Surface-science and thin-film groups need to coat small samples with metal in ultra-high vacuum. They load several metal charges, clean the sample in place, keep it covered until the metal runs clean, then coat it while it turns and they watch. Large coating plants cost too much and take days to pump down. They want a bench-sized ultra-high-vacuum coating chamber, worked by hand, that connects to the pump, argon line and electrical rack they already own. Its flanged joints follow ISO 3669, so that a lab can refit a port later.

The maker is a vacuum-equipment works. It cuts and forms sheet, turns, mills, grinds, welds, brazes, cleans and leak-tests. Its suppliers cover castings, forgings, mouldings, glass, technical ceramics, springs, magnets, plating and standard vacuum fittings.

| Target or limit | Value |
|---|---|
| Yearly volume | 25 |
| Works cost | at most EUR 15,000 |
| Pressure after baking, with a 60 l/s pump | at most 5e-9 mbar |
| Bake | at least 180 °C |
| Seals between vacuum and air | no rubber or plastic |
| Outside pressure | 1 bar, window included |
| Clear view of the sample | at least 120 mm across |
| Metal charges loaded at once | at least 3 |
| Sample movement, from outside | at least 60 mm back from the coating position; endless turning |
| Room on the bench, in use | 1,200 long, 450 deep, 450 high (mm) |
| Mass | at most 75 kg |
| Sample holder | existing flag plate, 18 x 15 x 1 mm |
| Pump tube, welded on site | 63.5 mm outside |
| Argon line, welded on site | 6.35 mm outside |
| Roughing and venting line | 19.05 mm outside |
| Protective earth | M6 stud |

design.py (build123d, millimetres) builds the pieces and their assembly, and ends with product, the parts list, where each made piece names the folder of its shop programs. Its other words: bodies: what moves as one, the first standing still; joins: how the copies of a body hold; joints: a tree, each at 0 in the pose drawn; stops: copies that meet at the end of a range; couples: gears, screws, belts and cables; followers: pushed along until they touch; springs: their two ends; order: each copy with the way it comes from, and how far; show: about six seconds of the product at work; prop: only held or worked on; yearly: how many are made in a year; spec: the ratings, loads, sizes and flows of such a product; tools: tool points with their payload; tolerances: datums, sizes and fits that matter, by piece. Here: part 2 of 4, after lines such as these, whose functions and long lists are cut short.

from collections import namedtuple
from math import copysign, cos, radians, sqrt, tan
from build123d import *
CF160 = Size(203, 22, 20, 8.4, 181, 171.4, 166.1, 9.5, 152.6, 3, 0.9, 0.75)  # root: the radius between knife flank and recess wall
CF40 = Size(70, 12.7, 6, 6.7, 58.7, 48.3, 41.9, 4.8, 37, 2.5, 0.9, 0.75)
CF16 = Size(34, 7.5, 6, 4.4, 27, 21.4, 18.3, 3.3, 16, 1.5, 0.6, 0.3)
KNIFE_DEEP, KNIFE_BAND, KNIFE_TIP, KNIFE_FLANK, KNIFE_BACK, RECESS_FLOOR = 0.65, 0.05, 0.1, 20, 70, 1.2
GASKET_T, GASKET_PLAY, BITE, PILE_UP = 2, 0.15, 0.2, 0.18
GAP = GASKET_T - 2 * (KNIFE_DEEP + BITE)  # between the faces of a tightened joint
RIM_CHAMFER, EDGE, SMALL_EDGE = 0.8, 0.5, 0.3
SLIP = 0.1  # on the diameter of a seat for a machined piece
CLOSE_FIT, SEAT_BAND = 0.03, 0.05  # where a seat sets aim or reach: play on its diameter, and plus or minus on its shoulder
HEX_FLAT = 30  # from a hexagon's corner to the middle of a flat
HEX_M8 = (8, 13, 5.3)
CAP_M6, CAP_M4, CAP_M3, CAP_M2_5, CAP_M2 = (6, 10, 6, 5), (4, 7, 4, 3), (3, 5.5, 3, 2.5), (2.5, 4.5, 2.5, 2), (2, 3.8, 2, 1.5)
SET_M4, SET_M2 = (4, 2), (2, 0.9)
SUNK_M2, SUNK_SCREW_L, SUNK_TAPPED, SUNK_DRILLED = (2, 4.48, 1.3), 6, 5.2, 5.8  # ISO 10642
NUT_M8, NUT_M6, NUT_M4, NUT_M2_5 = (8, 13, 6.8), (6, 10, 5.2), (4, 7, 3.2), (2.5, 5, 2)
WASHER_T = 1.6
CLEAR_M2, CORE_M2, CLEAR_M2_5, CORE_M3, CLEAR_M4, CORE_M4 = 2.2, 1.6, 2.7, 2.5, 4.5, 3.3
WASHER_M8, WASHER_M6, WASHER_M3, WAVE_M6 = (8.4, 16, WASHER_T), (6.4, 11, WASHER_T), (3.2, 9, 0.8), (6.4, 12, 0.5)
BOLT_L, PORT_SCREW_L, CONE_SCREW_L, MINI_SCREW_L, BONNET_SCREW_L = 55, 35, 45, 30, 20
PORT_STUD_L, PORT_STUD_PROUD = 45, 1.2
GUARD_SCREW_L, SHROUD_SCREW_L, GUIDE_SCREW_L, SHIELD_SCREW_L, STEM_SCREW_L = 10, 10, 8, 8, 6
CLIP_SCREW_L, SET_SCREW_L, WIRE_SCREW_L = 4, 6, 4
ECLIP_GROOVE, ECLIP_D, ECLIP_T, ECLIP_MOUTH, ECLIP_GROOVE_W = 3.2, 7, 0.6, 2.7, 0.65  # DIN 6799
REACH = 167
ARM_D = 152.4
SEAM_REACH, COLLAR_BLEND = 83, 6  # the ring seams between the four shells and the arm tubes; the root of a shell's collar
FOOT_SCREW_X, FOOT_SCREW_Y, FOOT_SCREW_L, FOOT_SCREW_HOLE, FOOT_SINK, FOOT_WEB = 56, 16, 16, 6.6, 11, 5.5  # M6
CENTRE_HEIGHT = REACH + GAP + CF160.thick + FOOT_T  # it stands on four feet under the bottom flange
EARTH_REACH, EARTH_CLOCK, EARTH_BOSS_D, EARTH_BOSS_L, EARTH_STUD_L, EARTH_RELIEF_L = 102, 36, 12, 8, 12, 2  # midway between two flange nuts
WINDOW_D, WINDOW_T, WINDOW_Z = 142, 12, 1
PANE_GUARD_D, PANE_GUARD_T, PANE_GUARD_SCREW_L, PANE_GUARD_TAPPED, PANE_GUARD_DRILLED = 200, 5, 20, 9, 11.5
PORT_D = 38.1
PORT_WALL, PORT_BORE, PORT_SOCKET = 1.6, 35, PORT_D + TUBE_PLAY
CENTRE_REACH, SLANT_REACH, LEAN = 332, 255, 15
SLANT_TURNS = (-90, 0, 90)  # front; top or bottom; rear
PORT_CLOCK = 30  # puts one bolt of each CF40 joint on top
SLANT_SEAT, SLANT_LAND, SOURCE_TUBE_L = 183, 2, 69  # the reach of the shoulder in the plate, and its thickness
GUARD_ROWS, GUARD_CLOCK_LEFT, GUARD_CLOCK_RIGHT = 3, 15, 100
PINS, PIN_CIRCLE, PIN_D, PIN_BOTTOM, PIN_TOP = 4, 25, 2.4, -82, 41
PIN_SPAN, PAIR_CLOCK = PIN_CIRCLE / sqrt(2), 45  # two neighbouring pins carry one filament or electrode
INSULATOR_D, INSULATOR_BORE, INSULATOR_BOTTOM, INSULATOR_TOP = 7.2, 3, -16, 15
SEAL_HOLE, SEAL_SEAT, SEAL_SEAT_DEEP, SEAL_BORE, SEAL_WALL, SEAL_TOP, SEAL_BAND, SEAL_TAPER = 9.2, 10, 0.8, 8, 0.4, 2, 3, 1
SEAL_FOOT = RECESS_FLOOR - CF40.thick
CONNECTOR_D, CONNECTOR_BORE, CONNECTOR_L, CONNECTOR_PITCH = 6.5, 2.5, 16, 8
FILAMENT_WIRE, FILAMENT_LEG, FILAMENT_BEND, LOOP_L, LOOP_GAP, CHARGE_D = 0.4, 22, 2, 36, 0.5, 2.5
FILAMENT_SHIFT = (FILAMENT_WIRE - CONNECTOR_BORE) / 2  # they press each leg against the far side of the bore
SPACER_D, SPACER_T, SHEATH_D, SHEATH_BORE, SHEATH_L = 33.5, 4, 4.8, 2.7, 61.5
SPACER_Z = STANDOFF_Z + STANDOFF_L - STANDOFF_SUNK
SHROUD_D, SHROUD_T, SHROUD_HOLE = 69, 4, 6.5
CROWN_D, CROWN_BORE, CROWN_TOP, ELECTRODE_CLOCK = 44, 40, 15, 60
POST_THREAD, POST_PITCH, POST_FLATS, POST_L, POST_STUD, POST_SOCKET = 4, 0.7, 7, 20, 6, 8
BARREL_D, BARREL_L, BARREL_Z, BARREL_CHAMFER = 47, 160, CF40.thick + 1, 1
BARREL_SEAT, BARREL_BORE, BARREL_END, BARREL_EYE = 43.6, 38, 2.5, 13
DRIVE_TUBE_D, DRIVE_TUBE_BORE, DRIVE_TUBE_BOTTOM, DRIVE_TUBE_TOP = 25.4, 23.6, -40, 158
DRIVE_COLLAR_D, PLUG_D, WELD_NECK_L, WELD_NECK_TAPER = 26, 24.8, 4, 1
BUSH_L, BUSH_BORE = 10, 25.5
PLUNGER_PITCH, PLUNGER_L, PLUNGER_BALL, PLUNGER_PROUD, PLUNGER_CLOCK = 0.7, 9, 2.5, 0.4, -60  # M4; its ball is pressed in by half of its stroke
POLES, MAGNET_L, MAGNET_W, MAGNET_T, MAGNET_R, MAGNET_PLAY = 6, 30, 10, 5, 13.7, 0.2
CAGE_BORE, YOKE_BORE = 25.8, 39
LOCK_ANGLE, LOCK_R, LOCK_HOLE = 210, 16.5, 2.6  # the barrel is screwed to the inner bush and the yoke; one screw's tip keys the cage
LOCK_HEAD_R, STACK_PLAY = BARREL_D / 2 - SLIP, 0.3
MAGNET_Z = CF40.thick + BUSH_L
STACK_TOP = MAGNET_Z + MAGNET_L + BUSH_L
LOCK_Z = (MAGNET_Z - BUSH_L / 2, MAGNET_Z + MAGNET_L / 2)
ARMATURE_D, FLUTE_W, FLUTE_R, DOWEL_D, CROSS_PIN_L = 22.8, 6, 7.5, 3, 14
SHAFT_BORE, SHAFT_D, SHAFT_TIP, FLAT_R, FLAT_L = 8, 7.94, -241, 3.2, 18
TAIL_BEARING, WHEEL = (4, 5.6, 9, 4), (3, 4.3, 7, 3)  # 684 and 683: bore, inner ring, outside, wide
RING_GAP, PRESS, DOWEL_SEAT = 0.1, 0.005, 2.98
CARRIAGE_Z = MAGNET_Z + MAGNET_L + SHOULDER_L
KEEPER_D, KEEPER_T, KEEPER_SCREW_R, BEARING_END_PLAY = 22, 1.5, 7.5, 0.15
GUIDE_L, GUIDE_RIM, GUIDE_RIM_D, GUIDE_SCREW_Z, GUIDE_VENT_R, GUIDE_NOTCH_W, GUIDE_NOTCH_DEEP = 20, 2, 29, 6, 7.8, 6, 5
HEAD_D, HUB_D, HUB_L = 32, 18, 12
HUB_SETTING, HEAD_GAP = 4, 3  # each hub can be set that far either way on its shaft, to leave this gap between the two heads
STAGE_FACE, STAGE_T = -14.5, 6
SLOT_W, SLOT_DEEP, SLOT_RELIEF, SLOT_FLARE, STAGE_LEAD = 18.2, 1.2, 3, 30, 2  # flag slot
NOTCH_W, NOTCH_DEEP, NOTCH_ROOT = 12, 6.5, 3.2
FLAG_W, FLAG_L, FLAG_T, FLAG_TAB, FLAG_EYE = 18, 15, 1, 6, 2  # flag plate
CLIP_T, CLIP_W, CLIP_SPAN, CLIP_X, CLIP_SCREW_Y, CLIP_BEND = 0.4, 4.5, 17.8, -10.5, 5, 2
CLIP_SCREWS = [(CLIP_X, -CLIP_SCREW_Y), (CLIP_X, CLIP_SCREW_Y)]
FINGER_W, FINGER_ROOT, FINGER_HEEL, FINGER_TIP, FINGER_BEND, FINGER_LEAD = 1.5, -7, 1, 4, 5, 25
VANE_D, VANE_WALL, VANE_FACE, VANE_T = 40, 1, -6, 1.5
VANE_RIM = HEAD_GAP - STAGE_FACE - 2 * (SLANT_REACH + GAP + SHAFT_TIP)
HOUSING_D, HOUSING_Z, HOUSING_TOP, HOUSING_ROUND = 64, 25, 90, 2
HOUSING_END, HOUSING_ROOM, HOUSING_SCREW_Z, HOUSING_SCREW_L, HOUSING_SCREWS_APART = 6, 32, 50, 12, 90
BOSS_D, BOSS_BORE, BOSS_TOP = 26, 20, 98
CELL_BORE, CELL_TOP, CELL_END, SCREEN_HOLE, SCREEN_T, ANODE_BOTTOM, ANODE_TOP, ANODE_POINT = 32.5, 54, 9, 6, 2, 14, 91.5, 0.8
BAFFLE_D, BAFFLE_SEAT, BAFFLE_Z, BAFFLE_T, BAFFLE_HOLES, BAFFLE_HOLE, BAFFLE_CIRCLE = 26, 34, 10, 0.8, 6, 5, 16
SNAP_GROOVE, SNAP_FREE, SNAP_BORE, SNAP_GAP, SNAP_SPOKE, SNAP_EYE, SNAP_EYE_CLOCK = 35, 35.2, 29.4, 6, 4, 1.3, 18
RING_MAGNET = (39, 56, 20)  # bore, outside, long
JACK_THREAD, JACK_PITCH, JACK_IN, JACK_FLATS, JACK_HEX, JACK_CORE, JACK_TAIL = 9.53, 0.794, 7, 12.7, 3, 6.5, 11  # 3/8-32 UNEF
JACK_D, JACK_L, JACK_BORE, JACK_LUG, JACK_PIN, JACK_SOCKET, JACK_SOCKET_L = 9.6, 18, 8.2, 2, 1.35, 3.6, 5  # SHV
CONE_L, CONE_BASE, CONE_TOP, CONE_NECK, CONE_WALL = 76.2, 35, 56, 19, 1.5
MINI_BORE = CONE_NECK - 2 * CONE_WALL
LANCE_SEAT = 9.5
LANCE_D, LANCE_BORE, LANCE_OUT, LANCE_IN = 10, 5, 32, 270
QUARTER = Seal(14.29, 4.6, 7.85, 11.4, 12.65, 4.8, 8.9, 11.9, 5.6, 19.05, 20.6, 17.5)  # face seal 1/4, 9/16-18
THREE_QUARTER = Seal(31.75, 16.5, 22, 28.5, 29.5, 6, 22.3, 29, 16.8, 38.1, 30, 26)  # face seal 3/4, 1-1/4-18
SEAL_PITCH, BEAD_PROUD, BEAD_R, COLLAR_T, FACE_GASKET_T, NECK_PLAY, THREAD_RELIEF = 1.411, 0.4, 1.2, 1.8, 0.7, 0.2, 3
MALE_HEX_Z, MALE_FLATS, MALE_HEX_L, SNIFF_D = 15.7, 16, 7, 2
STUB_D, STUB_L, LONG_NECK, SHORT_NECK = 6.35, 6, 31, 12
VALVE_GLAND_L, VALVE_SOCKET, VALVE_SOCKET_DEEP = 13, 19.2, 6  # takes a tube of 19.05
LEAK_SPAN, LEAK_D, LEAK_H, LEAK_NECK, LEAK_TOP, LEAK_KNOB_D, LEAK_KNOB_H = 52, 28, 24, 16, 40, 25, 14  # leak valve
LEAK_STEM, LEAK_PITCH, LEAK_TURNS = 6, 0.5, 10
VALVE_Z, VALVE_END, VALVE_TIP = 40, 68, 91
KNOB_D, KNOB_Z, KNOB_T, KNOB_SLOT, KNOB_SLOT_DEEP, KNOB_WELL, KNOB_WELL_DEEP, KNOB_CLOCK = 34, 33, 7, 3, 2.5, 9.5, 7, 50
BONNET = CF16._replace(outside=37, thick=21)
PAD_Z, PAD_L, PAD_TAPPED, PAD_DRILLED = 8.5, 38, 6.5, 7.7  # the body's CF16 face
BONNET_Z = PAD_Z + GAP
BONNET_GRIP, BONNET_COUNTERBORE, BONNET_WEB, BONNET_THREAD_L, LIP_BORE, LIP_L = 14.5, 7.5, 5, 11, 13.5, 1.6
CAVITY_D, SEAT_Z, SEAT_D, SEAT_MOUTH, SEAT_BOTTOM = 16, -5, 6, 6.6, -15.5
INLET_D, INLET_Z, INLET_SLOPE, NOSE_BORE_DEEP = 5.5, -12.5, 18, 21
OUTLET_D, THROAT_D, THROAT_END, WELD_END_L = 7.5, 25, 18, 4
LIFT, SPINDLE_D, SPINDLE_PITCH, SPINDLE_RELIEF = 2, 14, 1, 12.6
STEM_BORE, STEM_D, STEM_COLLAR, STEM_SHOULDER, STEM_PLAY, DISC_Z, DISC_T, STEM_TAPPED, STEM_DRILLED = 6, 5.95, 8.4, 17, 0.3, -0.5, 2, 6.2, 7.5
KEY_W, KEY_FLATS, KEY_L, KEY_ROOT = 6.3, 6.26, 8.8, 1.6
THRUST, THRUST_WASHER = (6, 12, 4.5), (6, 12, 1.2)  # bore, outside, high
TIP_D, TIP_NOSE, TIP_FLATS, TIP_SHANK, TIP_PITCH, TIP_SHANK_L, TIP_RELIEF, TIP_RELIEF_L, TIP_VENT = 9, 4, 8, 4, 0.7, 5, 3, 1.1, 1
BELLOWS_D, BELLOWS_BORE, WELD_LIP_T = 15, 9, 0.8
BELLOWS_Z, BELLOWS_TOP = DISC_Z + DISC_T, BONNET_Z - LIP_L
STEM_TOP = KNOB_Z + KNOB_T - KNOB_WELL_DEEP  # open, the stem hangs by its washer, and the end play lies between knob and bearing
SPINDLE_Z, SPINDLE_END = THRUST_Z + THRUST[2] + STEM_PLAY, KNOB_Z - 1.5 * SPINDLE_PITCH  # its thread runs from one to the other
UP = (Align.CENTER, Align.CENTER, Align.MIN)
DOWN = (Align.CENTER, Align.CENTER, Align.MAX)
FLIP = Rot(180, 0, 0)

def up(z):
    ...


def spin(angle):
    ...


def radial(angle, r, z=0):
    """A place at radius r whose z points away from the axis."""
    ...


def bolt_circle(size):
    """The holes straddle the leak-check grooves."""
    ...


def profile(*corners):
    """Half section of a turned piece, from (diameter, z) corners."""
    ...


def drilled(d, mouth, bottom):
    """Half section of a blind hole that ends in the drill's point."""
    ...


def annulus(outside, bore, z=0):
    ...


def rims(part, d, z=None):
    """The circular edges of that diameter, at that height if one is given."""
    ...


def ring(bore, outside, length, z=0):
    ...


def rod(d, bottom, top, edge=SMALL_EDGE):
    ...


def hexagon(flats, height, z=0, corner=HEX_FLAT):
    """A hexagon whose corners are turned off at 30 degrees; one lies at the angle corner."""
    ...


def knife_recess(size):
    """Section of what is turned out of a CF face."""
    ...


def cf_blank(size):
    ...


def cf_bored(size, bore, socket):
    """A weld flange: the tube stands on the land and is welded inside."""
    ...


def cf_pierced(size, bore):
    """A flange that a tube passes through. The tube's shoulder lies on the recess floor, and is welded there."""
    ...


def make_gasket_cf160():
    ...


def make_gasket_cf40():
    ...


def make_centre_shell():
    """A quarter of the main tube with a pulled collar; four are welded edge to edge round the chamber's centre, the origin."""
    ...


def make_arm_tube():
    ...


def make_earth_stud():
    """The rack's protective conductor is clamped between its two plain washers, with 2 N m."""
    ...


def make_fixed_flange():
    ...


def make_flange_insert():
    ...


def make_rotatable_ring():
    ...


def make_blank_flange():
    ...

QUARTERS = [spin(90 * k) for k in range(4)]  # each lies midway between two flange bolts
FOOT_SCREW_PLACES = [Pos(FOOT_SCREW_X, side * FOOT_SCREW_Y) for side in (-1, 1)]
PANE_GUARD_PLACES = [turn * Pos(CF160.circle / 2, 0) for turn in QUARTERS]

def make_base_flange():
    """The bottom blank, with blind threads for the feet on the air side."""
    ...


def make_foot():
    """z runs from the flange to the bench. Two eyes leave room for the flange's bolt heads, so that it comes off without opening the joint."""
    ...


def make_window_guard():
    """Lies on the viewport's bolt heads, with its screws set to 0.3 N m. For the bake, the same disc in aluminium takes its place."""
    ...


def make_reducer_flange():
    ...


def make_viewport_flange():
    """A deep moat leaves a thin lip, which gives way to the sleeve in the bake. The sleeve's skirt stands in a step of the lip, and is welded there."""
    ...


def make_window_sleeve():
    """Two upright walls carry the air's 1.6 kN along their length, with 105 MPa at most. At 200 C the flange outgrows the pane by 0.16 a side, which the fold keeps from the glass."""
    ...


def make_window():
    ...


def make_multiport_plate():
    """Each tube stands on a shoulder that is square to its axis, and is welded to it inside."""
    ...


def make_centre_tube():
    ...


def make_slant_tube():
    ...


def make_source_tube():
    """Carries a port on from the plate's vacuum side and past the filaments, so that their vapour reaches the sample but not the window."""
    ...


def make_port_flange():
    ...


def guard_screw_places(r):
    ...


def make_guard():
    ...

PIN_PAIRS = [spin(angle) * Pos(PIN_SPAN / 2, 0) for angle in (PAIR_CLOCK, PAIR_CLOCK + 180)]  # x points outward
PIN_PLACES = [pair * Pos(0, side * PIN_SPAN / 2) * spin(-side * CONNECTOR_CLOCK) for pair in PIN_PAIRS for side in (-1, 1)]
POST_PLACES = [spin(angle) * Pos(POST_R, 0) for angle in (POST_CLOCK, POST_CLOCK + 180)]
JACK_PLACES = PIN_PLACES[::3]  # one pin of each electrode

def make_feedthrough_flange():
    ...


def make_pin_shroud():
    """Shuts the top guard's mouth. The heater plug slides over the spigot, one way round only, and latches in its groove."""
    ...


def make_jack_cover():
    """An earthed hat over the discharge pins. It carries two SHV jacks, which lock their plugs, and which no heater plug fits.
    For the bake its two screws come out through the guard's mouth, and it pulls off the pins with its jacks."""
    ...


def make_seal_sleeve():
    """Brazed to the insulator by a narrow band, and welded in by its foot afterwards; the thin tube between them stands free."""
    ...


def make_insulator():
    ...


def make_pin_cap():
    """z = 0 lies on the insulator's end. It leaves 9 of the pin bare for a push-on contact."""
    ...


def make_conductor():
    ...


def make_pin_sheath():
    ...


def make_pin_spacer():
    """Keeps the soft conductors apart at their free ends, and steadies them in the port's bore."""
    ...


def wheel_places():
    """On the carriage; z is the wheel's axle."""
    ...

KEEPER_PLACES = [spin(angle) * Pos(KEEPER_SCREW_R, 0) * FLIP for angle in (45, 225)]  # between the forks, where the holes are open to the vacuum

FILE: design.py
def make_barrel_bush():
    outside = BARREL_SEAT - SLIP
    with BuildPart() as part:
        extrude(annulus(outside, BUSH_BORE), BUSH_L)
        chamfer(rims(part, outside) + rims(part, BUSH_BORE), EDGE)
        with Locations(radial(PLUNGER_CLOCK, 0, BUSH_L / 2)):
            Cylinder(SET_M4[0] / 2, outside, align=UP, mode=Mode.SUBTRACT)
        with Locations(radial(0, outside / 2, BUSH_L / 2)):
            CounterBoreHole(CORE_M2 / 2, SUNK_M2[0] / 2, SUNK_TAPPED, SUNK_DRILLED)
    return part.part


def magnet_places():
    return [spin((k + 0.5) * 360 / POLES) * Pos(MAGNET_R, 0) for k in range(POLES)]


def make_magnet_cage():
    with BuildPart() as part:
        extrude(annulus(YOKE_BORE - SLIP, CAGE_BORE), MAGNET_L)
        with Locations(*magnet_places()):
            Box(2 * MAGNET_T, MAGNET_W + MAGNET_PLAY, MAGNET_L, align=(Align.MIN, Align.CENTER, Align.MIN), mode=Mode.SUBTRACT)
        with Locations(radial(0, LOCK_R, MAGNET_L / 2)):
            Cylinder(LOCK_HOLE / 2, SUNK_SCREW_L, align=UP, mode=Mode.SUBTRACT)
    return part.part


def make_bar_magnet():
    with BuildPart() as part:
        Box(MAGNET_T, MAGNET_W, MAGNET_L, align=(Align.MIN, Align.CENTER, Align.MIN))
    return part.part


def make_yoke():
    with BuildPart() as part:
        extrude(annulus(BARREL_SEAT - SLIP, YOKE_BORE, STACK_PLAY), MAGNET_L - 2 * STACK_PLAY)
        chamfer(rims(part, BARREL_SEAT - SLIP) + rims(part, YOKE_BORE), SMALL_EDGE)
        with Locations(radial(0, BARREL_SEAT / 2, MAGNET_L / 2)):
            Hole(SUNK_M2[0] / 2, SUNK_SCREW_L)
    return part.part


def make_drive_barrel():
    top = BARREL_Z + BARREL_L
    with BuildPart() as part:
        revolve(profile((BARREL_SEAT, BARREL_Z), (BARREL_D, BARREL_Z), (BARREL_D, top), (BARREL_EYE, top), (BARREL_EYE, top - BARREL_END), (BARREL_BORE, top - BARREL_END),
                        (BARREL_BORE, STACK_TOP + STACK_PLAY), (BARREL_SEAT, STACK_TOP + STACK_PLAY)))
        chamfer(rims(part, BARREL_D, top), BARREL_CHAMFER)
        chamfer(rims(part, BARREL_D, BARREL_Z) + rims(part, BARREL_SEAT, BARREL_Z) + rims(part, BARREL_EYE, top), EDGE)
        with Locations(*[radial(0, BARREL_D / 2, z) for z in LOCK_Z]):
            CounterSinkHole(CLEAR_M2 / 2, SUNK_M2[1] / 2 + SLIP, SUNK_SCREW_L, 90)
        with Locations(radial(PLUNGER_CLOCK, BARREL_D / 2, LOCK_Z[0])):  # the drag is set through this hole
            Hole(CLEAR_M4 / 2, SET_SCREW_L)
    return part.part


def shaft_head(d, face, thick):
    """A disc with a hub that a set screw holds on the shaft's flat. Its deep bore takes up what the weldments stray in reach."""
    with BuildPart() as part:
        revolve(profile((0, face), (d, face), (d, face + thick), (HUB_D, face + thick), (HUB_D, HUB_L), (SHAFT_BORE, HUB_L), (SHAFT_BORE, -HUB_SETTING), (0, -HUB_SETTING)))
        chamfer(rims(part, HUB_D, HUB_L) + rims(part, SHAFT_BORE, HUB_L), EDGE)
        with Locations(radial(0, 0, HUB_L / 2)):
            Cylinder(SET_M4[0] / 2, HUB_D, align=UP, mode=Mode.SUBTRACT)
    return part.part


def make_sample_stage():
    """Flared walls and the rim's chamfer lead the plate in; a notch leaves its tab free for a pincer."""
    mouth, flare = FLAG_L / 2, (HEAD_D - FLAG_L) / 2 * tan(radians(SLOT_FLARE))
    wall = [(-mouth, -SLOT_W / 2), (mouth, -SLOT_W / 2), (HEAD_D / 2, -SLOT_W / 2 - flare)]
    with BuildPart() as part:
        add(shaft_head(HEAD_D, STAGE_FACE, STAGE_T))
        chamfer(rims(part, HEAD_D, STAGE_FACE), STAGE_LEAD)
        with BuildSketch(Plane.XY.offset(STAGE_FACE)):
            Polygon(*wall, *[(x, -y) for x, y in wall[::-1]], align=None)
            with Locations((-mouth, 0)):
                with GridLocations(0, SLOT_W, 1, 2):
                    Circle(SLOT_RELIEF / 2)
        extrude(amount=SLOT_DEEP, mode=Mode.SUBTRACT)
        with BuildSketch(Plane.XY.offset(STAGE_FACE)):
            with Locations((mouth, 0)):
                RectangleRounded(HEAD_D, NOTCH_W, NOTCH_ROOT, align=(Align.MIN, Align.CENTER))
        extrude(amount=NOTCH_DEEP, mode=Mode.SUBTRACT)
        with Locations(*[Pos(x, y, STAGE_FACE) for x, y in CLIP_SCREWS]):
            Cylinder(CAP_M2[0] / 2, STAGE_T, align=UP, mode=Mode.SUBTRACT)
    return part.part


def clip_outline(tip):
    back = CLIP_X - CLIP_W / 2
    with BuildSketch() as outline:
        with Locations((back, 0)):
            Rectangle(tip - back, CLIP_SPAN, align=(Align.MIN, Align.CENTER))
        with Locations((back + CLIP_W, 0)):
            Rectangle(tip - back, CLIP_SPAN - 2 * FINGER_W, align=(Align.MIN, Align.CENTER), mode=Mode.SUBTRACT)
        fillet(vertices(), EDGE)
        with Locations(*CLIP_SCREWS):
            Circle(CLEAR_M2 / 2, mode=Mode.SUBTRACT)
    return outline.sketch


def make_sample_clip():
    """Screwed on behind the slot's end. Two fingers with upturned tips press the plate's side edges with 2 N each, and leave its middle open. They are drawn unsprung."""
    drop, end = (FINGER_HEEL - FINGER_ROOT) * tan(radians(FINGER_BEND)), FINGER_TIP + CLIP_T
    with BuildPart() as part:
        with BuildSketch(Plane.XZ):
            with BuildLine():
                FilletPolyline((CLIP_X - CLIP_W, 0), (FINGER_ROOT, 0), (FINGER_HEEL, -drop), (end, (end - FINGER_HEEL) * tan(radians(FINGER_LEAD)) - drop),
                               radius=[CLIP_BEND, CLIP_BEND + CLIP_T])
                offset(amount=CLIP_T, side=Side.LEFT)
            make_face()
        extrude(amount=CLIP_SPAN, both=True)
        extrude(clip_outline(FINGER_TIP), STAGE_T, both=True, mode=Mode.INTERSECT)
    return part.part


def make_sample_plate():
    with BuildPart() as part:
        with BuildSketch():
            Rectangle(FLAG_L, FLAG_W)
            with Locations(((FLAG_L + FLAG_TAB) / 2, 0)):
                Rectangle(FLAG_TAB, FLAG_TAB)
                Circle(FLAG_EYE / 2, mode=Mode.SUBTRACT)
        extrude(amount=FLAG_T)
    return part.part


def make_shutter():
    """A dish that goes in through the top port. Pushed in, it shades the sample from all four filaments and clears the clip's screws, even 5 off the stage's axis."""
    with BuildPart() as part:
        add(shaft_head(VANE_D, VANE_FACE, VANE_T))
        extrude(annulus(VANE_D, VANE_D - 2 * VANE_WALL, VANE_RIM), VANE_FACE - VANE_RIM)
    return part.part


# ---------------------------------------------------------------- cold-cathode gauge

def make_gauge_cell():
    """The cup is the cathode. Its end wall carries the anode's seal, and screens the insulator from sputtered metal."""
    with BuildPart() as part:
        revolve(profile((CELL_BORE, CF40.land), (PORT_D, CF40.land), (PORT_D, CELL_TOP), (0, CELL_TOP), (0, CELL_TOP - CELL_END), (CELL_BORE, CELL_TOP - CELL_END)))
        chamfer(rims(part, PORT_D, CELL_TOP), EDGE)
        Cylinder(BAFFLE_SEAT / 2, BAFFLE_Z + BAFFLE_T, align=UP, mode=Mode.SUBTRACT)  # the baffle lies beyond the flange's weld
        with Locations(up(BAFFLE_Z + BAFFLE_T)):
            Cylinder(SNAP_GROOVE / 2, BAFFLE_T + SLIP, align=DOWN, mode=Mode.SUBTRACT)
        with Locations(up(CELL_TOP)):
            CounterBoreHole(SEAL_HOLE / 2, SEAL_SEAT / 2, SEAL_SEAT_DEEP, CELL_END - SCREEN_T)
        Hole(SCREEN_HOLE / 2)
    return part.part


def make_gauge_baffle():
    """Its rim is a snap ring with eyes for pliers, so that it comes out when the cell is cleaned. It is drawn unsprung."""
    with BuildPart() as part:
        with BuildSketch():
            add(annulus(SNAP_FREE, SNAP_BORE))
            Rectangle(SNAP_FREE, SNAP_GAP, align=(Align.MIN, Align.CENTER), mode=Mode.SUBTRACT)
            Circle(BAFFLE_D / 2)
            Rectangle(SNAP_BORE / 2 + EDGE, SNAP_SPOKE, align=(Align.MAX, Align.CENTER))
            fillet([corner for corner in vertices() if abs(corner.Y) > SLIP], EDGE)
        extrude(amount=BAFFLE_T)
        with PolarLocations(BAFFLE_CIRCLE / 2, BAFFLE_HOLES):
            Hole(BAFFLE_HOLE / 2)
        with Locations(*[spin(side * SNAP_EYE_CLOCK) * Pos((SNAP_FREE + SNAP_BORE) / 4, 0) for side in (-1, 1)]):
            Hole(SNAP_EYE / 2)
    return part.part


def make_gauge_anode():
    """Pointed, so that it finds the jack's socket."""
    return rod(PIN_D, ANODE_BOTTOM, ANODE_TOP, ANODE_POINT)


def housing_screw_places(r):
    return [radial(side * HOUSING_SCREWS_APART / 2 - PORT_CLOCK, r, HOUSING_SCREW_Z) for side in (-1, 1)]


def make_gauge_housing():
    """Slides on until its shoulder meets the cell, and comes off with the magnet for baking."""
    seat, seat_top, bore, roof = RING_MAGNET[1] + 2 * SLIP, HOUSING_Z + RING_MAGNET[2], PORT_D + SLIP, HOUSING_TOP - HOUSING_END
    with BuildPart() as part:
        revolve(profile((seat, HOUSING_Z), (HOUSING_D, HOUSING_Z), (HOUSING_D, HOUSING_TOP), (BOSS_D, HOUSING_TOP), (BOSS_D, BOSS_TOP), (JACK_THREAD, BOSS_TOP),
                        (JACK_THREAD, BOSS_TOP - HOUSING_END), (BOSS_BORE, BOSS_TOP - HOUSING_END), (BOSS_BORE, roof), (HOUSING_ROOM, roof),
                        (HOUSING_ROOM, CELL_TOP), (bore, CELL_TOP), (bore, seat_top), (seat, seat_top)))
        fillet(rims(part, HOUSING_D, HOUSING_TOP), HOUSING_ROUND)
        chamfer(rims(part, HOUSING_D, HOUSING_Z) + rims(part, seat, HOUSING_Z) + rims(part, bore, seat_top) + rims(part, BOSS_D, BOSS_TOP), EDGE)
        with Locations(*housing_screw_places(0)):
            Cylinder(SET_M4[0] / 2, HOUSING_D, align=UP, mode=Mode.SUBTRACT)
    return part.part


def make_ring_magnet():
    return ring(*RING_MAGNET)


def make_gauge_jack():
    """The earthed shell of an SHV bulkhead jack."""
    with BuildPart() as part:
        add(hexagon(JACK_FLATS, JACK_HEX))
        Cylinder(JACK_THREAD / 2, JACK_IN, align=DOWN)
        Cylinder(JACK_D / 2, JACK_L, align=UP)
        with Locations(radial(0, 0, JACK_L - 2 * JACK_LUG)):
            Cylinder(JACK_LUG / 2, JACK_D + JACK_LUG)
        with Locations(up(JACK_L)):
            CounterBoreHole(JACK_CORE / 2, JACK_BORE / 2, JACK_L - JACK_HEX)
    return part.part


def make_jack_insulator():
    return ring(JACK_SOCKET, JACK_CORE, JACK_TAIL + JACK_HEX, -JACK_TAIL)


def make_jack_contact():
    tip, floor = JACK_L / 2, JACK_SOCKET_L - JACK_TAIL
    with BuildPart() as part:
        revolve(profile((PIN_D, -JACK_TAIL), (JACK_SOCKET, -JACK_TAIL), (JACK_SOCKET, JACK_HEX), (JACK_PIN, JACK_HEX), (JACK_PIN, tip), (0, tip), (0, floor), (PIN_D, floor)))
        chamfer(rims(part, PIN_D, -JACK_TAIL), SMALL_EDGE)
    return part.part


# ---------------------------------------------------------------- gas line

def make_reducer_cone():
    end, wide, narrow = CONE_L - CF16.land, CONE_BASE - 2 * CONE_WALL, MINI_BORE
    with BuildPart() as part:
        revolve(profile((wide, CF40.land), (PORT_D, CF40.land), (PORT_D, CF40.thick), (CONE_BASE, CF40.thick), (CONE_NECK, CONE_TOP), (CONE_NECK, end),
                        (narrow, end), (narrow, CONE_TOP), (wide, CF40.thick)))
    return part.part


def make_mini_flange():
    return cf_bored(CF16, MINI_BORE, CONE_NECK + SLIP)


def make_lance_flange():
    return cf_pierced(CF16, LANCE_SEAT)


def make_gas_lance():
    """Its outer end is turned to the flange's bore, and butt-welded to the leak valve. It bears 13 N m, or 200 N on the valve's knob."""
    with BuildPart() as part:
        extrude(annulus(LANCE_D, LANCE_BORE, -LANCE_IN), LANCE_IN + RECESS_FLOOR)
        extrude(annulus(LANCE_SEAT - CLOSE_FIT, LANCE_BORE), LANCE_OUT)
    return part.part


def bead(seal, tip, way):
    """Section of the sealing bead; the metal lies toward way from its tip."""
    r, half, face = seal.bead / 2, sqrt(BEAD_PROUD * (2 * BEAD_R - BEAD_PROUD)), tip + way * BEAD_PROUD
    with BuildSketch(Plane.XZ) as section:
        with BuildLine():
            ThreePointArc((r - half, face), (r, tip), (r + half, face))
            Line((r + half, face), (r - half, face))
        make_face()
    return section.sketch


def gland(seal, neck_end):
    """z runs from the bead's tip into the metal."""
    collar = seal.back - COLLAR_T
    with BuildPart() as part:
        revolve(profile((seal.bore, BEAD_PROUD), (seal.head, BEAD_PROUD), (seal.head, collar), (seal.collar, collar), (seal.collar, seal.back), (seal.neck, seal.back),
                        (seal.neck, neck_end), (seal.bore, neck_end)))
        revolve(bead(seal, 0, 1))
    return part.part


def sniff_place(seal):
    return radial(HEX_FLAT, seal.flats / 2, seal.nut_deep - THREAD_RELIEF / 2)


def female_nut(seal):
    """z runs from the mouth."""
    with BuildPart() as part:
        add(hexagon(seal.flats, seal.nut_l, corner=0))
        Hole((seal.neck + NECK_PLAY) / 2)
        Cylinder(seal.thread / 2, seal.nut_deep, align=UP, mode=Mode.SUBTRACT)
        with Locations(up(seal.nut_deep)):  # thread relief
            Cylinder((seal.thread + NECK_PLAY) / 2, THREAD_RELIEF, align=DOWN, mode=Mode.SUBTRACT)
        chamfer(rims(part, seal.thread, 0) + rims(part, seal.neck + NECK_PLAY), SMALL_EDGE)
        with Locations(sniff_place(seal)):  # lets test helium reach the gasket
            Hole(SNIFF_D / 2, seal.flats / 2)
    return part.part


def make_lance_gland():
    """The lance's inlet. It stands upstream of the leak valve, which shuts its face seal off from the chamber."""
    with BuildPart() as part:
        add(gland(QUARTER, LONG_NECK))
        revolve(drilled(LANCE_BORE, LONG_NECK, LONG_NECK / 2), mode=Mode.SUBTRACT)
    return part.part


def make_line_gland():
    """The argon line is welded to its stub on site."""
    with BuildPart() as part:
        add(gland(QUARTER, SHORT_NECK))
        extrude(annulus(STUB_D, QUARTER.bore, SHORT_NECK), STUB_L)
    return part.part


def make_male_nut():
    """z runs from its gland's tip."""
    bore, relief = QUARTER.neck + NECK_PLAY, MALE_HEX_Z - THREAD_RELIEF
    with BuildPart() as part:
        add(hexagon(MALE_FLATS, MALE_HEX_L, MALE_HEX_Z, corner=0))
        revolve(profile((0, QUARTER.back), (QUARTER.thread, QUARTER.back), (QUARTER.thread, relief), (QUARTER.gasket, relief), (QUARTER.gasket, MALE_HEX_Z), (0, MALE_HEX_Z)))
        chamfer(rims(part, QUARTER.thread, QUARTER.back), RIM_CHAMFER)
        Hole(bore / 2)
    return part.part


def make_female_nut():
    return female_nut(QUARTER)


def make_line_gasket():
    return ring(QUARTER.gasket_bore, QUARTER.gasket, FACE_GASKET_T)


def make_leak_valve_body():
    """Doses the argon, and shuts its line off from the chamber."""
    with BuildPart() as part:
        Cylinder(LEAK_D / 2, LEAK_H)
        Cylinder(LEAK_NECK / 2, LEAK_TOP, align=UP)
        chamfer(rims(part, LEAK_D) + rims(part, LEAK_NECK, LEAK_TOP), RIM_CHAMFER)
        with Locations(radial(0, 0)):
            Cylinder(LANCE_SEAT / 2, LEAK_SPAN)
            Hole(LANCE_BORE / 2)
        with Locations(up(LEAK_TOP)):
            Hole(LEAK_STEM / 2, LEAK_TOP + LEAK_STEM / 2)
    return part.part


def make_leak_valve_knob():
    under, top = LEAK_TOP + EDGE, LEAK_TOP + EDGE + LEAK_KNOB_H
    with BuildPart() as part:
        revolve(profile((0, -LEAK_STEM / 2), (LEAK_STEM, -LEAK_STEM / 2), (LEAK_STEM, under), (LEAK_KNOB_D, under), (LEAK_KNOB_D, top), (0, top)))
        chamfer(rims(part, LEAK_KNOB_D), RIM_CHAMFER)
    return part.part


# ---------------------------------------------------------------- bellows valve

STEM_AXIS = up(VALVE_Z) * Rot(0, -90, 0)  # on the valve body; x points to the face seal
INLET_AXIS = STEM_AXIS * up(INLET_Z) * Rot(0, 90 - INLET_SLOPE, 0)  # from under the seat, out through the nose
PAD = STEM_AXIS * up(PAD_Z)
TIP_VENT_PLACE = radial(0, TIP_FLATS / 2, DISC_Z - TIP_VENT)


def make_valve_body():
    """Gas comes in through the nose, down the slanted inlet, up through the seat and out along the axis."""
    seal = THREE_QUARTER
    face, thread_from, thread_to = VALVE_TIP - BEAD_PROUD, VALVE_END + THREAD_RELIEF, VALVE_TIP - seal.back
    with BuildPart() as part:
        revolve(profile((PORT_BORE, CF40.land), (PORT_D, CF40.land), (PORT_D, VALVE_END), (seal.collar, VALVE_END), (seal.collar, thread_from), (seal.thread, thread_from),
                        (seal.thread, thread_to), (seal.head, thread_to), (seal.head, face), (0, face), (0, VALVE_Z), (OUTLET_D, VALVE_Z), (OUTLET_D, THROAT_END),
                        (THROAT_D, THROAT_END), (PORT_BORE, CF40.land + WELD_END_L)))
        chamfer(rims(part, seal.thread, thread_to) + rims(part, PORT_D, VALVE_END), RIM_CHAMFER)
        revolve(bead(seal, VALVE_TIP, -1))
        revolve(drilled(seal.bore, VALVE_TIP, VALVE_TIP - NOSE_BORE_DEEP), mode=Mode.SUBTRACT)
        with Locations(PAD):
            Box(PAD_L, 2 * PORT_D, PORT_D, align=UP, mode=Mode.SUBTRACT)
            Hole(CAVITY_D / 2, PAD_Z - SEAT_Z)
        revolve(PAD * FLIP * knife_recess(CF16), Axis.Z.located(PAD), mode=Mode.SUBTRACT)
        for place in bolt_circle(CF16):  # blind threads on the air side
            revolve(PAD * place * drilled(CORE_M4, 0, -PAD_DRILLED), Axis.Z.located(PAD * place), mode=Mode.SUBTRACT)
            with Locations(PAD * place):
                Hole(CAP_M4[0] / 2, PAD_TAPPED)
        revolve(STEM_AXIS * drilled(SEAT_D, SEAT_Z, SEAT_BOTTOM), Axis.Z.located(STEM_AXIS), mode=Mode.SUBTRACT)
        with Locations(STEM_AXIS * up(SEAT_Z)):
            CounterSinkHole(SEAT_D / 2, SEAT_MOUTH / 2, LIFT, 90)
        with Locations(INLET_AXIS):
            Cylinder(INLET_D / 2, VALVE_TIP - VALVE_Z, align=UP, mode=Mode.SUBTRACT)
    return part.part


def make_valve_bonnet():
    """z = 0 lies on its CF16 face. It comes off with bellows, stem and tip. The bellows is welded to a thin lip, and a slot keeps the stem from turning."""
    with BuildPart() as part:
        add(cf_blank(BONNET))
        extrude(annulus(BELLOWS_D, LIP_BORE, -LIP_L), LIP_L + RECESS_FLOOR)
        with Locations(up(BONNET.thick)):
            CounterBoreHole((SPINDLE_D - SPINDLE_PITCH) / 2, SPINDLE_D / 2, BONNET_THREAD_L, BONNET.thick - BONNET_WEB)
            with Locations(*bolt_circle(BONNET)):
                Hole(BONNET_COUNTERBORE / 2, BONNET.thick - BONNET_GRIP)
        chamfer(rims(part, SPINDLE_D, BONNET.thick), SMALL_EDGE)
        with BuildSketch():
            RectangleRounded(KEY_L, KEY_W, KEY_ROOT)
        extrude(amount=BONNET_WEB, mode=Mode.SUBTRACT)
    return part.part


def make_valve_bellows():
    return ring(BELLOWS_BORE, BELLOWS_D, BELLOWS_TOP - BELLOWS_Z)  # the room that its folds take


def make_valve_stem():
    """Two flats slide in the bonnet's slot; their ends meet it when the valve is fully open. The disc thins to a weld lip for the bellows."""
    with BuildPart() as part:
        revolve(profile((0, DISC_Z), (BELLOWS_BORE, DISC_Z), (BELLOWS_D, BELLOWS_Z - WELD_LIP_T), (BELLOWS_D, BELLOWS_Z), (STEM_COLLAR, BELLOWS_Z), (STEM_COLLAR, STEM_SHOULDER),
                        (STEM_D, STEM_SHOULDER), (STEM_D, STEM_TOP), (0, STEM_TOP)))
        chamfer(rims(part, STEM_D, STEM_TOP), SMALL_EDGE)
        with BuildSketch(Plane.XY.offset(BONNET_Z + RECESS_FLOOR)):
            with GridLocations(0, KEY_FLATS + KEY_L, 1, 2):
                Rectangle(KEY_L, KEY_L)
        extrude(amount=STEM_SHOULDER, mode=Mode.SUBTRACT)
        for end, d, core in ((up(DISC_Z) * FLIP, TIP_SHANK, CORE_M4), (up(STEM_TOP), CAP_M3[0], CORE_M3)):
            revolve(end * drilled(core, 0, -STEM_DRILLED), mode=Mode.SUBTRACT)
            with Locations(end):
                Hole(d / 2, STEM_TAPPED)
    return part.part


def make_valve_tip():
    """A cone of 90 degrees in half-hard copper, screwed in so that it can be renewed. 2 N m at the knob beds it into the seat's land with 1.5 kN, or 250 MPa."""
    nose, neck, top = SEAT_Z + LIFT - (SEAT_MOUTH - TIP_NOSE) / 2, DISC_Z + TIP_RELIEF_L, DISC_Z + TIP_SHANK_L
    with BuildPart() as part:
        revolve(profile((0, nose), (TIP_NOSE, nose), (TIP_D, nose + (TIP_D - TIP_NOSE) / 2), (TIP_D, DISC_Z), (TIP_RELIEF, DISC_Z), (TIP_RELIEF, neck), (TIP_SHANK, neck),
                        (TIP_SHANK, top), (0, top)))
        chamfer(rims(part, TIP_SHANK, top), EDGE)
        Box(TIP_FLATS, 2 * TIP_D, 2 * TIP_D, mode=Mode.INTERSECT)
        revolve(drilled(TIP_VENT, top, DISC_Z - 2 * TIP_VENT), mode=Mode.SUBTRACT)  # these two vent the stem's blind thread
        with Locations(TIP_VENT_PLACE):
            Hole(TIP_VENT / 2, TIP_FLATS / 2)
    return part.part


def make_valve_knob():
    """For a blade of 2.5 x 16. It pushes the stem through a thrust bearing, and lifts it by a washer in its well. Thread and well take MoS2 paste for 400 C."""
    top = KNOB_Z + KNOB_T
    with BuildPart() as part:
        revolve(profile((0, SPINDLE_Z), (SPINDLE_D, SPINDLE_Z), (SPINDLE_D, SPINDLE_END), (SPINDLE_RELIEF, SPINDLE_END), (SPINDLE_RELIEF, KNOB_Z), (KNOB_D, KNOB_Z), (KNOB_D, top), (0, top)))
        chamfer(rims(part, KNOB_D) + rims(part, SPINDLE_D, SPINDLE_Z), RIM_CHAMFER)
        with Locations(up(top)):
            CounterBoreHole(STEM_BORE / 2, KNOB_WELL / 2, KNOB_WELL_DEEP)
            Box(2 * KNOB_D, KNOB_SLOT, KNOB_SLOT_DEEP, align=DOWN, mode=Mode.SUBTRACT)
        chamfer(rims(part, STEM_BORE, SPINDLE_Z), SMALL_EDGE)
    return part.part


def make_valve_gland():
    with BuildPart() as part:
        add(gland(THREE_QUARTER, VALVE_GLAND_L))
        with Locations(up(VALVE_GLAND_L)):
            Hole(VALVE_SOCKET / 2, VALVE_SOCKET_DEEP)
    return part.part


def make_valve_nut():
    return female_nut(THREE_QUARTER)


def make_valve_gasket():
    return ring(THREE_QUARTER.gasket_bore, THREE_QUARTER.gasket, FACE_GASKET_T)


# ---------------------------------------------------------------- standard parts

def make_hex_bolt(size, length):
    d, flats, high = size
    with BuildPart() as part:
        Cylinder(d / 2, length, align=DOWN)
        chamfer(rims(part, d, -length), EDGE)
        add(hexagon(flats, high))
    return part.part


def make_cap_screw(size, length):
    d, head, high, key = size
    with BuildPart() as part:
        revolve(profile((0, -length), (d, -length), (d, 0), (head, 0), (head, high), (0, high)))
        chamfer(rims(part, d, -length) + rims(part, head, high), d / 10)
        with BuildSketch(Plane.XY.offset(high)):
            RegularPolygon(key / 2, 6, major_radius=False)
        extrude(amount=-0.55 * high, mode=Mode.SUBTRACT)
    return part.part


def make_sunk_screw(size, length):
    d, head, key = size
    with BuildPart() as part:
        revolve(profile((0, -length), (d, -length), (d, (d - head) / 2), (head, 0), (0, 0)))
        chamfer(rims(part, d, -length), d / 10)
        with BuildSketch():
            RegularPolygon(key / 2, 6, major_radius=False)
        extrude(amount=-0.4 * d, mode=Mode.SUBTRACT)
    return part.part


def make_set_screw(size, length):
    d, key = size
    with BuildPart() as part:
        Cylinder(d / 2, length, align=DOWN)
        chamfer(rims(part, d, -length), 0.12 * d)
        with BuildSketch():
            RegularPolygon(key / 2, 6, major_radius=False)
        extrude(amount=-0.6 * d, mode=Mode.SUBTRACT)
    return part.part


def make_port_stud():
    d = NUT_M6[0]
    with BuildPart() as part:
        Cylinder(d / 2, PORT_STUD_L, align=DOWN)
        chamfer(rims(part, d, -PORT_STUD_L), d / 10)
    return part.part


def make_nut(size):
    d, flats, high = size
    with BuildPart() as part:
        add(hexagon(flats, high))
        Hole(d / 2)
    return part.part


def make_shroud_post():
    with BuildPart() as part:
        add(hexagon(POST_FLATS, POST_L))
        Cylinder(POST_THREAD / 2, POST_STUD, align=DOWN)
        chamfer(rims(part, POST_THREAD, -POST_STUD), EDGE)
        with Locations(up(POST_L)):
            Hole(POST_THREAD / 2, POST_SOCKET)
    return part.part


def make_washer(size):
    return ring(*size)


def make_dowel(length):
    return rod(DOWEL_D, 0, length)


def make_inner_ring(size):
    bore, race, _, wide = size
    return ring(bore, race, wide)


def make_outer_ring(size):
    _, race, outside, wide = size
    return ring(race + RING_GAP, outside, wide)


def make_e_clip():
    with BuildPart() as part:
        extrude(annulus(ECLIP_D, ECLIP_GROOVE), ECLIP_T)
        Box(ECLIP_D, ECLIP_MOUTH, ECLIP_T, align=(Align.MAX, Align.CENTER, Align.MIN), mode=Mode.SUBTRACT)
    return part.part


def make_thrust_race():
    bore, outside, high = THRUST
    return ring(bore, outside, (high - RING_GAP) / 2)


def make_drag_plunger():
    """z = 0 lies on the ball's crown. It presses with 7 N, so that the barrel slides at about 6 N and turns at 0.08 N m, well under the coupling's slip."""
    with BuildPart() as part:
        add(up(PLUNGER_PROUD + PLUNGER_L) * make_set_screw(SET_M4, PLUNGER_L))
        Sphere(PLUNGER_BALL / 2, align=UP)
    return part.part


# ---------------------------------------------------------------- places
# A port's place lies on its sealing face, with z pointing out of the chamber.

CENTRE = up(CENTRE_HEIGHT)
ARMS = [CENTRE * turn for turn in (Rot(0, 0, 0), Rot(90, 0, 0), Rot(0, -90, 0), Rot(180, 0, 0), Rot(-90, 0, 0), Rot(0, 90, 0))]
LARGE = TOP, FRONT, LEFT, BOTTOM, REAR, RIGHT = [arm * up(REACH) for arm in ARMS]
FIXED, ROTATABLE, ENDS, BRANCHES = LARGE[:3], LARGE[3:], [LEFT, RIGHT], [TOP, FRONT, BOTTOM, REAR]
COVER = up(GAP)
GASKET = up((GAP - GASKET_T) / 2)
EARTH = REAR * radial(EARTH_CLOCK, ARM_D / 2, EARTH_REACH - REACH)
FEET = [BOTTOM * COVER * up(CF160.thick) * turn for turn in QUARTERS]
FOOT_SCREWS = [foot * place for foot in FEET for place in FOOT_SCREW_PLACES]
PANE_GUARD = TOP * COVER * up(CF160.thick + WASHER_T + HEX_M8[2])  # on the bolt heads


def slant(end, turn):
    return end * up(-REACH) * spin(turn) * Rot(0, LEAN, 0) * up(SLANT_REACH)


def multiport(end):
    return [place * spin(PORT_CLOCK) for place in (end * up(CENTRE_REACH - REACH), *[slant(end, turn) * spin(-turn) for turn in SLANT_TURNS])]


def head_side(port, size):
    return [port * up(GAP + size.thick) * hole for hole in bolt_circle(size)]


def nut_side(port, size):
    return [port * up(-size.thick) * hole * FLIP for hole in bolt_circle(size)]


SMALL = multiport(LEFT) + multiport(RIGHT)
LEFT_CENTRE, LEFT_FRONT, LEFT_TOP, LEFT_REAR, RIGHT_CENTRE, RIGHT_FRONT, RIGHT_BOTTOM, RIGHT_REAR = SMALL

# The slanted flanges overhang the multiports' bolt holes, so those bolts enter from the body's side.
BOLTED = [port * COVER * FLIP if port in ENDS else port for port in LARGE]
BOLT_SEATS = [place for port in BOLTED for place in head_side(port, CF160)]
NUT_SEATS = [place for port in BOLTED for place in nut_side(port, CF160)]
PORT_NUT_SEATS = [place for port in SMALL for place in nut_side(port, CF40)]

# No screw or key gets in under the valve's bonnet. Those two holes take studs from the chamber's side, and nuts that a spanner holds from the side
STUD_SEATS = head_side(RIGHT_CENTRE, CF40)[2:4]
PORT_SCREW_SEATS = [place for port in SMALL[1:] for place in head_side(port, CF40) if place not in STUD_SEATS]

GUARDS = [LEFT_TOP * spin(GUARD_CLOCK_LEFT), LEFT_REAR * spin(GUARD_CLOCK_LEFT), RIGHT_REAR * spin(GUARD_CLOCK_RIGHT)]

FEEDTHROUGHS = [port * COVER for port in (LEFT_FRONT, LEFT_TOP, RIGHT_REAR * spin(ELECTRODE_CLOCK))]
GAUGE = RIGHT_BOTTOM * COVER
CONDUCTORS = [flange * pin for flange in FEEDTHROUGHS for pin in PIN_PLACES]
SEALS = [pin * up(CF40.thick) for pin in CONDUCTORS] + [GAUGE * up(CELL_TOP - SEAL_SEAT_DEEP - SEAL_FOOT)]
SHROUDS = [flange * up(CF40.thick + POST_L) for flange in FEEDTHROUGHS[1:]]
POST_TOPS = [shroud * place for shroud in SHROUDS for place in POST_PLACES]
SHIELDS = [flange * PIN_PAIRS[0] * Pos(-PIN_SPAN / 2, 0, SPACER_Z) * FLIP for flange in FEEDTHROUGHS[:2]]
LOOPS = [flange * pair * up(PIN_BOTTOM - LOOP_GAP) for flange in FEEDTHROUGHS for pair in PIN_PAIRS]
WIRE_FACES = [FILAMENT_SHIFT + FILAMENT_WIRE / 2] * 2 * PINS + [PIN_D / 2] * PINS
WIRE_SCREWS = [pin * radial(0, r + WIRE_SCREW_L, PIN_BOTTOM + side * CONNECTOR_PITCH / 2) for pin, face in zip(CONDUCTORS, WIRE_FACES) for side, r in ((1, PIN_D / 2), (-1, face))]

DRIVE_FLANGES = [RIGHT_FRONT * COVER, LEFT_REAR * COVER]  # sample, shutter
DRIVES = [flange * spin(turn - PORT_CLOCK) for flange, turn in zip(DRIVE_FLANGES, (180, 0))]  # x points up
BARRELS = [drive * spin(LOCK_ANGLE) for drive in DRIVES]
STAGE, VANE = [drive * up(SHAFT_TIP) for drive in DRIVES]
CLIP = STAGE * up(STAGE_FACE) * FLIP
TAIL_BEARINGS = [drive * up(CARRIAGE_Z + k * TAIL_BEARING[3]) for drive in DRIVES for k in range(2)]
WHEELS = [drive * up(CARRIAGE_Z) * place for drive in DRIVES for place in wheel_places()]
BUSHES = [barrel * up(z) for barrel in BARRELS for z in (CF40.thick, MAGNET_Z + MAGNET_L)]
MAGNETS = [barrel * up(MAGNET_Z) * place for barrel in BARRELS for place in magnet_places()]
WIPERS = [drive * radial(angle, DRIVE_COLLAR_D / 2, DRIVE_TUBE_BOTTOM + GUIDE_SCREW_Z) for drive in DRIVES for angle in (0, 180)]
BARREL_SCREWS = [barrel * radial(0, LOCK_HEAD_R, z) for barrel in BARRELS for z in LOCK_Z]
PLUNGERS = [barrel * radial(PLUNGER_CLOCK, DRIVE_TUBE_D / 2, LOCK_Z[0]) for barrel in BARRELS]
KEEPER_SCREWS = [drive * up(CARRIAGE_Z - KEEPER_T) * place for drive in DRIVES for place in KEEPER_PLACES]
HUB_SCREWS = [head * radial(0, FLAT_R + SET_SCREW_L, HUB_L / 2) for head in (STAGE, VANE)]

JACKS = [GAUGE * up(BOSS_TOP), *[SHROUDS[1] * place * up(CROWN_TOP) for place in JACK_PLACES]]
HOUSING_SCREWS = [GAUGE * place for place in housing_screw_places(PORT_D / 2 + HOUSING_SCREW_L)]

CONE = LEFT_CENTRE * COVER
MINI = CONE * up(CONE_L) * spin(-PORT_CLOCK)
LANCE = MINI * COVER
LEAK = LANCE * radial(0, 0, LANCE_OUT + LEAK_SPAN / 2)  # x points to the chamber
LINE_SEAL = LANCE * up(LANCE_OUT + LEAK_SPAN + LONG_NECK)

VALVE = RIGHT_CENTRE * COVER
STEM = VALVE * STEM_AXIS
VALVE_SEAL = VALVE * up(VALVE_TIP)


def nut_place(seal):
    """From the male tip to the mouth of the tightened nut."""
    return up(FACE_GASKET_T + seal.back - seal.nut_deep) * spin(-HEX_FLAT)


def at_each(places, piece, shift=Pos()):
    return [place * shift * piece for place in places]


if __name__ == "__main__":
    assembly = Compound(children=[
        *at_each(BRANCHES, make_centre_shell(), up(-REACH)),  # Centre shell
        *at_each(ARMS, make_arm_tube(), up(SEAM_REACH)),  # Arm tube
        EARTH * make_earth_stud(),  # Earth stud-1
        *at_each([EARTH, EARTH * up(WASHER_T)], make_washer(WASHER_M6), up(EARTH_BOSS_L)),  # Earth washer
        EARTH * up(EARTH_BOSS_L + 2 * WASHER_T) * make_washer(WAVE_M6),  # Earth lock washer-1
        EARTH * up(EARTH_BOSS_L + 2 * WASHER_T + WAVE_M6[2]) * make_nut(NUT_M6),  # Earth nut-1
        *at_each(FIXED, make_fixed_flange(), FLIP),  # Fixed flange
        *at_each(ROTATABLE, make_flange_insert(), FLIP),  # Flange insert
        *at_each(ROTATABLE, make_rotatable_ring(), FLIP),  # Rotatable ring
        *at_each(LARGE, make_gasket_cf160(), GASKET),  # Gasket CF160
        REAR * COVER * make_blank_flange(),  # Blank flange-1
        BOTTOM * COVER * make_base_flange(),  # Base flange-1
        *at_each(FEET, make_foot()),  # Foot
        *at_each(FOOT_SCREWS, make_cap_screw(CAP_M6, FOOT_SCREW_L), up(FOOT_WEB)),  # Foot screw
        FRONT * COVER * make_reducer_flange(),  # Reducer flange-1
        TOP * COVER * make_viewport_flange(),  # Viewport flange-1
        TOP * COVER * make_window_sleeve(),  # Window sleeve-1
        TOP * COVER * up(WINDOW_Z) * make_window(),  # Window-1
        PANE_GUARD * make_window_guard(),  # Window guard-1
        *at_each([PANE_GUARD * place for place in PANE_GUARD_PLACES], make_cap_screw(CAP_M4, PANE_GUARD_SCREW_L), up(PANE_GUARD_T)),  # Window guard screw
        *at_each(BOLT_SEATS + NUT_SEATS, make_washer(WASHER_M8)),  # Flange washer
        *at_each(BOLT_SEATS, make_hex_bolt(HEX_M8, BOLT_L), up(WASHER_T)),  # Flange bolt
        *at_each(NUT_SEATS, make_nut(NUT_M8), up(WASHER_T)),  # Flange nut

        *at_each(ENDS, make_multiport_plate(), COVER),  # Multiport plate
        *at_each(ENDS, make_centre_tube(), COVER * up(CF160.land)),  # Centre tube
        *at_each([LEFT_FRONT, LEFT_TOP], make_source_tube(), up(SLANT_SEAT - SLANT_LAND - SOURCE_TUBE_L - SLANT_REACH)),  # Source tube
        *at_each([slant(end, turn) for end in ENDS for turn in SLANT_TURNS], make_slant_tube(), up(SLANT_SEAT - SLANT_REACH)),  # Slant tube
        *at_each([port * FLIP for port in SMALL] + [CONE, VALVE, GAUGE], make_port_flange()),  # Port flange
        *at_each(SMALL, make_gasket_cf40(), GASKET),  # Gasket CF40
        *at_each(head_side(LEFT_CENTRE, CF40), make_cap_screw(CAP_M6, CONE_SCREW_L)),  # Cone screw
        *at_each(PORT_SCREW_SEATS, make_cap_screw(CAP_M6, PORT_SCREW_L)),  # Port screw
        *at_each(STUD_SEATS, make_port_stud(), up(WASHER_T + NUT_M6[2] + PORT_STUD_PROUD)),  # Port stud
        *at_each(STUD_SEATS, make_washer(WASHER_M6)),  # Stud washer
        *at_each(STUD_SEATS, make_nut(NUT_M6), up(WASHER_T)),  # Stud nut
        *at_each(PORT_NUT_SEATS, make_washer(WASHER_M6)),  # Port washer
        *at_each(PORT_NUT_SEATS, make_nut(NUT_M6), up(WASHER_T)),  # Port nut
        *at_each(GUARDS, make_guard()),  # Guard
        *at_each([guard * place for guard in GUARDS for place in guard_screw_places(CF40.outside / 2 + GUARD_SCREW_L)], make_cap_screw(CAP_M4, GUARD_SCREW_L)),  # Guard screw

        *at_each(FEEDTHROUGHS, make_feedthrough_flange()),  # Feedthrough flange
        *at_each(SEALS, make_seal_sleeve()),  # Seal sleeve
        *at_each(SEALS, make_insulator()),  # Insulator
        *at_each(SEALS, make_pin_cap(), up(INSULATOR_TOP)),  # Pin cap
        *at_each(CONDUCTORS, make_conductor()),  # Conductor
        *at_each(POST_TOPS, make_shroud_post(), up(-POST_L)),  # Shroud post
        SHROUDS[0] * make_pin_shroud(),  # Pin shroud-1
        SHROUDS[1] * make_jack_cover(),  # Jack cover-1
        *at_each(JACKS[1:], make_gauge_jack()),  # Discharge jack
        *at_each(POST_TOPS, make_cap_screw(CAP_M4, SHROUD_SCREW_L), up(SHROUD_T)),  # Shroud screw
        *at_each(CONDUCTORS, make_pin_sheath(), up(SPACER_Z + SPACER_T)),  # Pin sheath
        *at_each(FEEDTHROUGHS, make_pin_spacer(), up(SPACER_Z)),  # Pin spacer
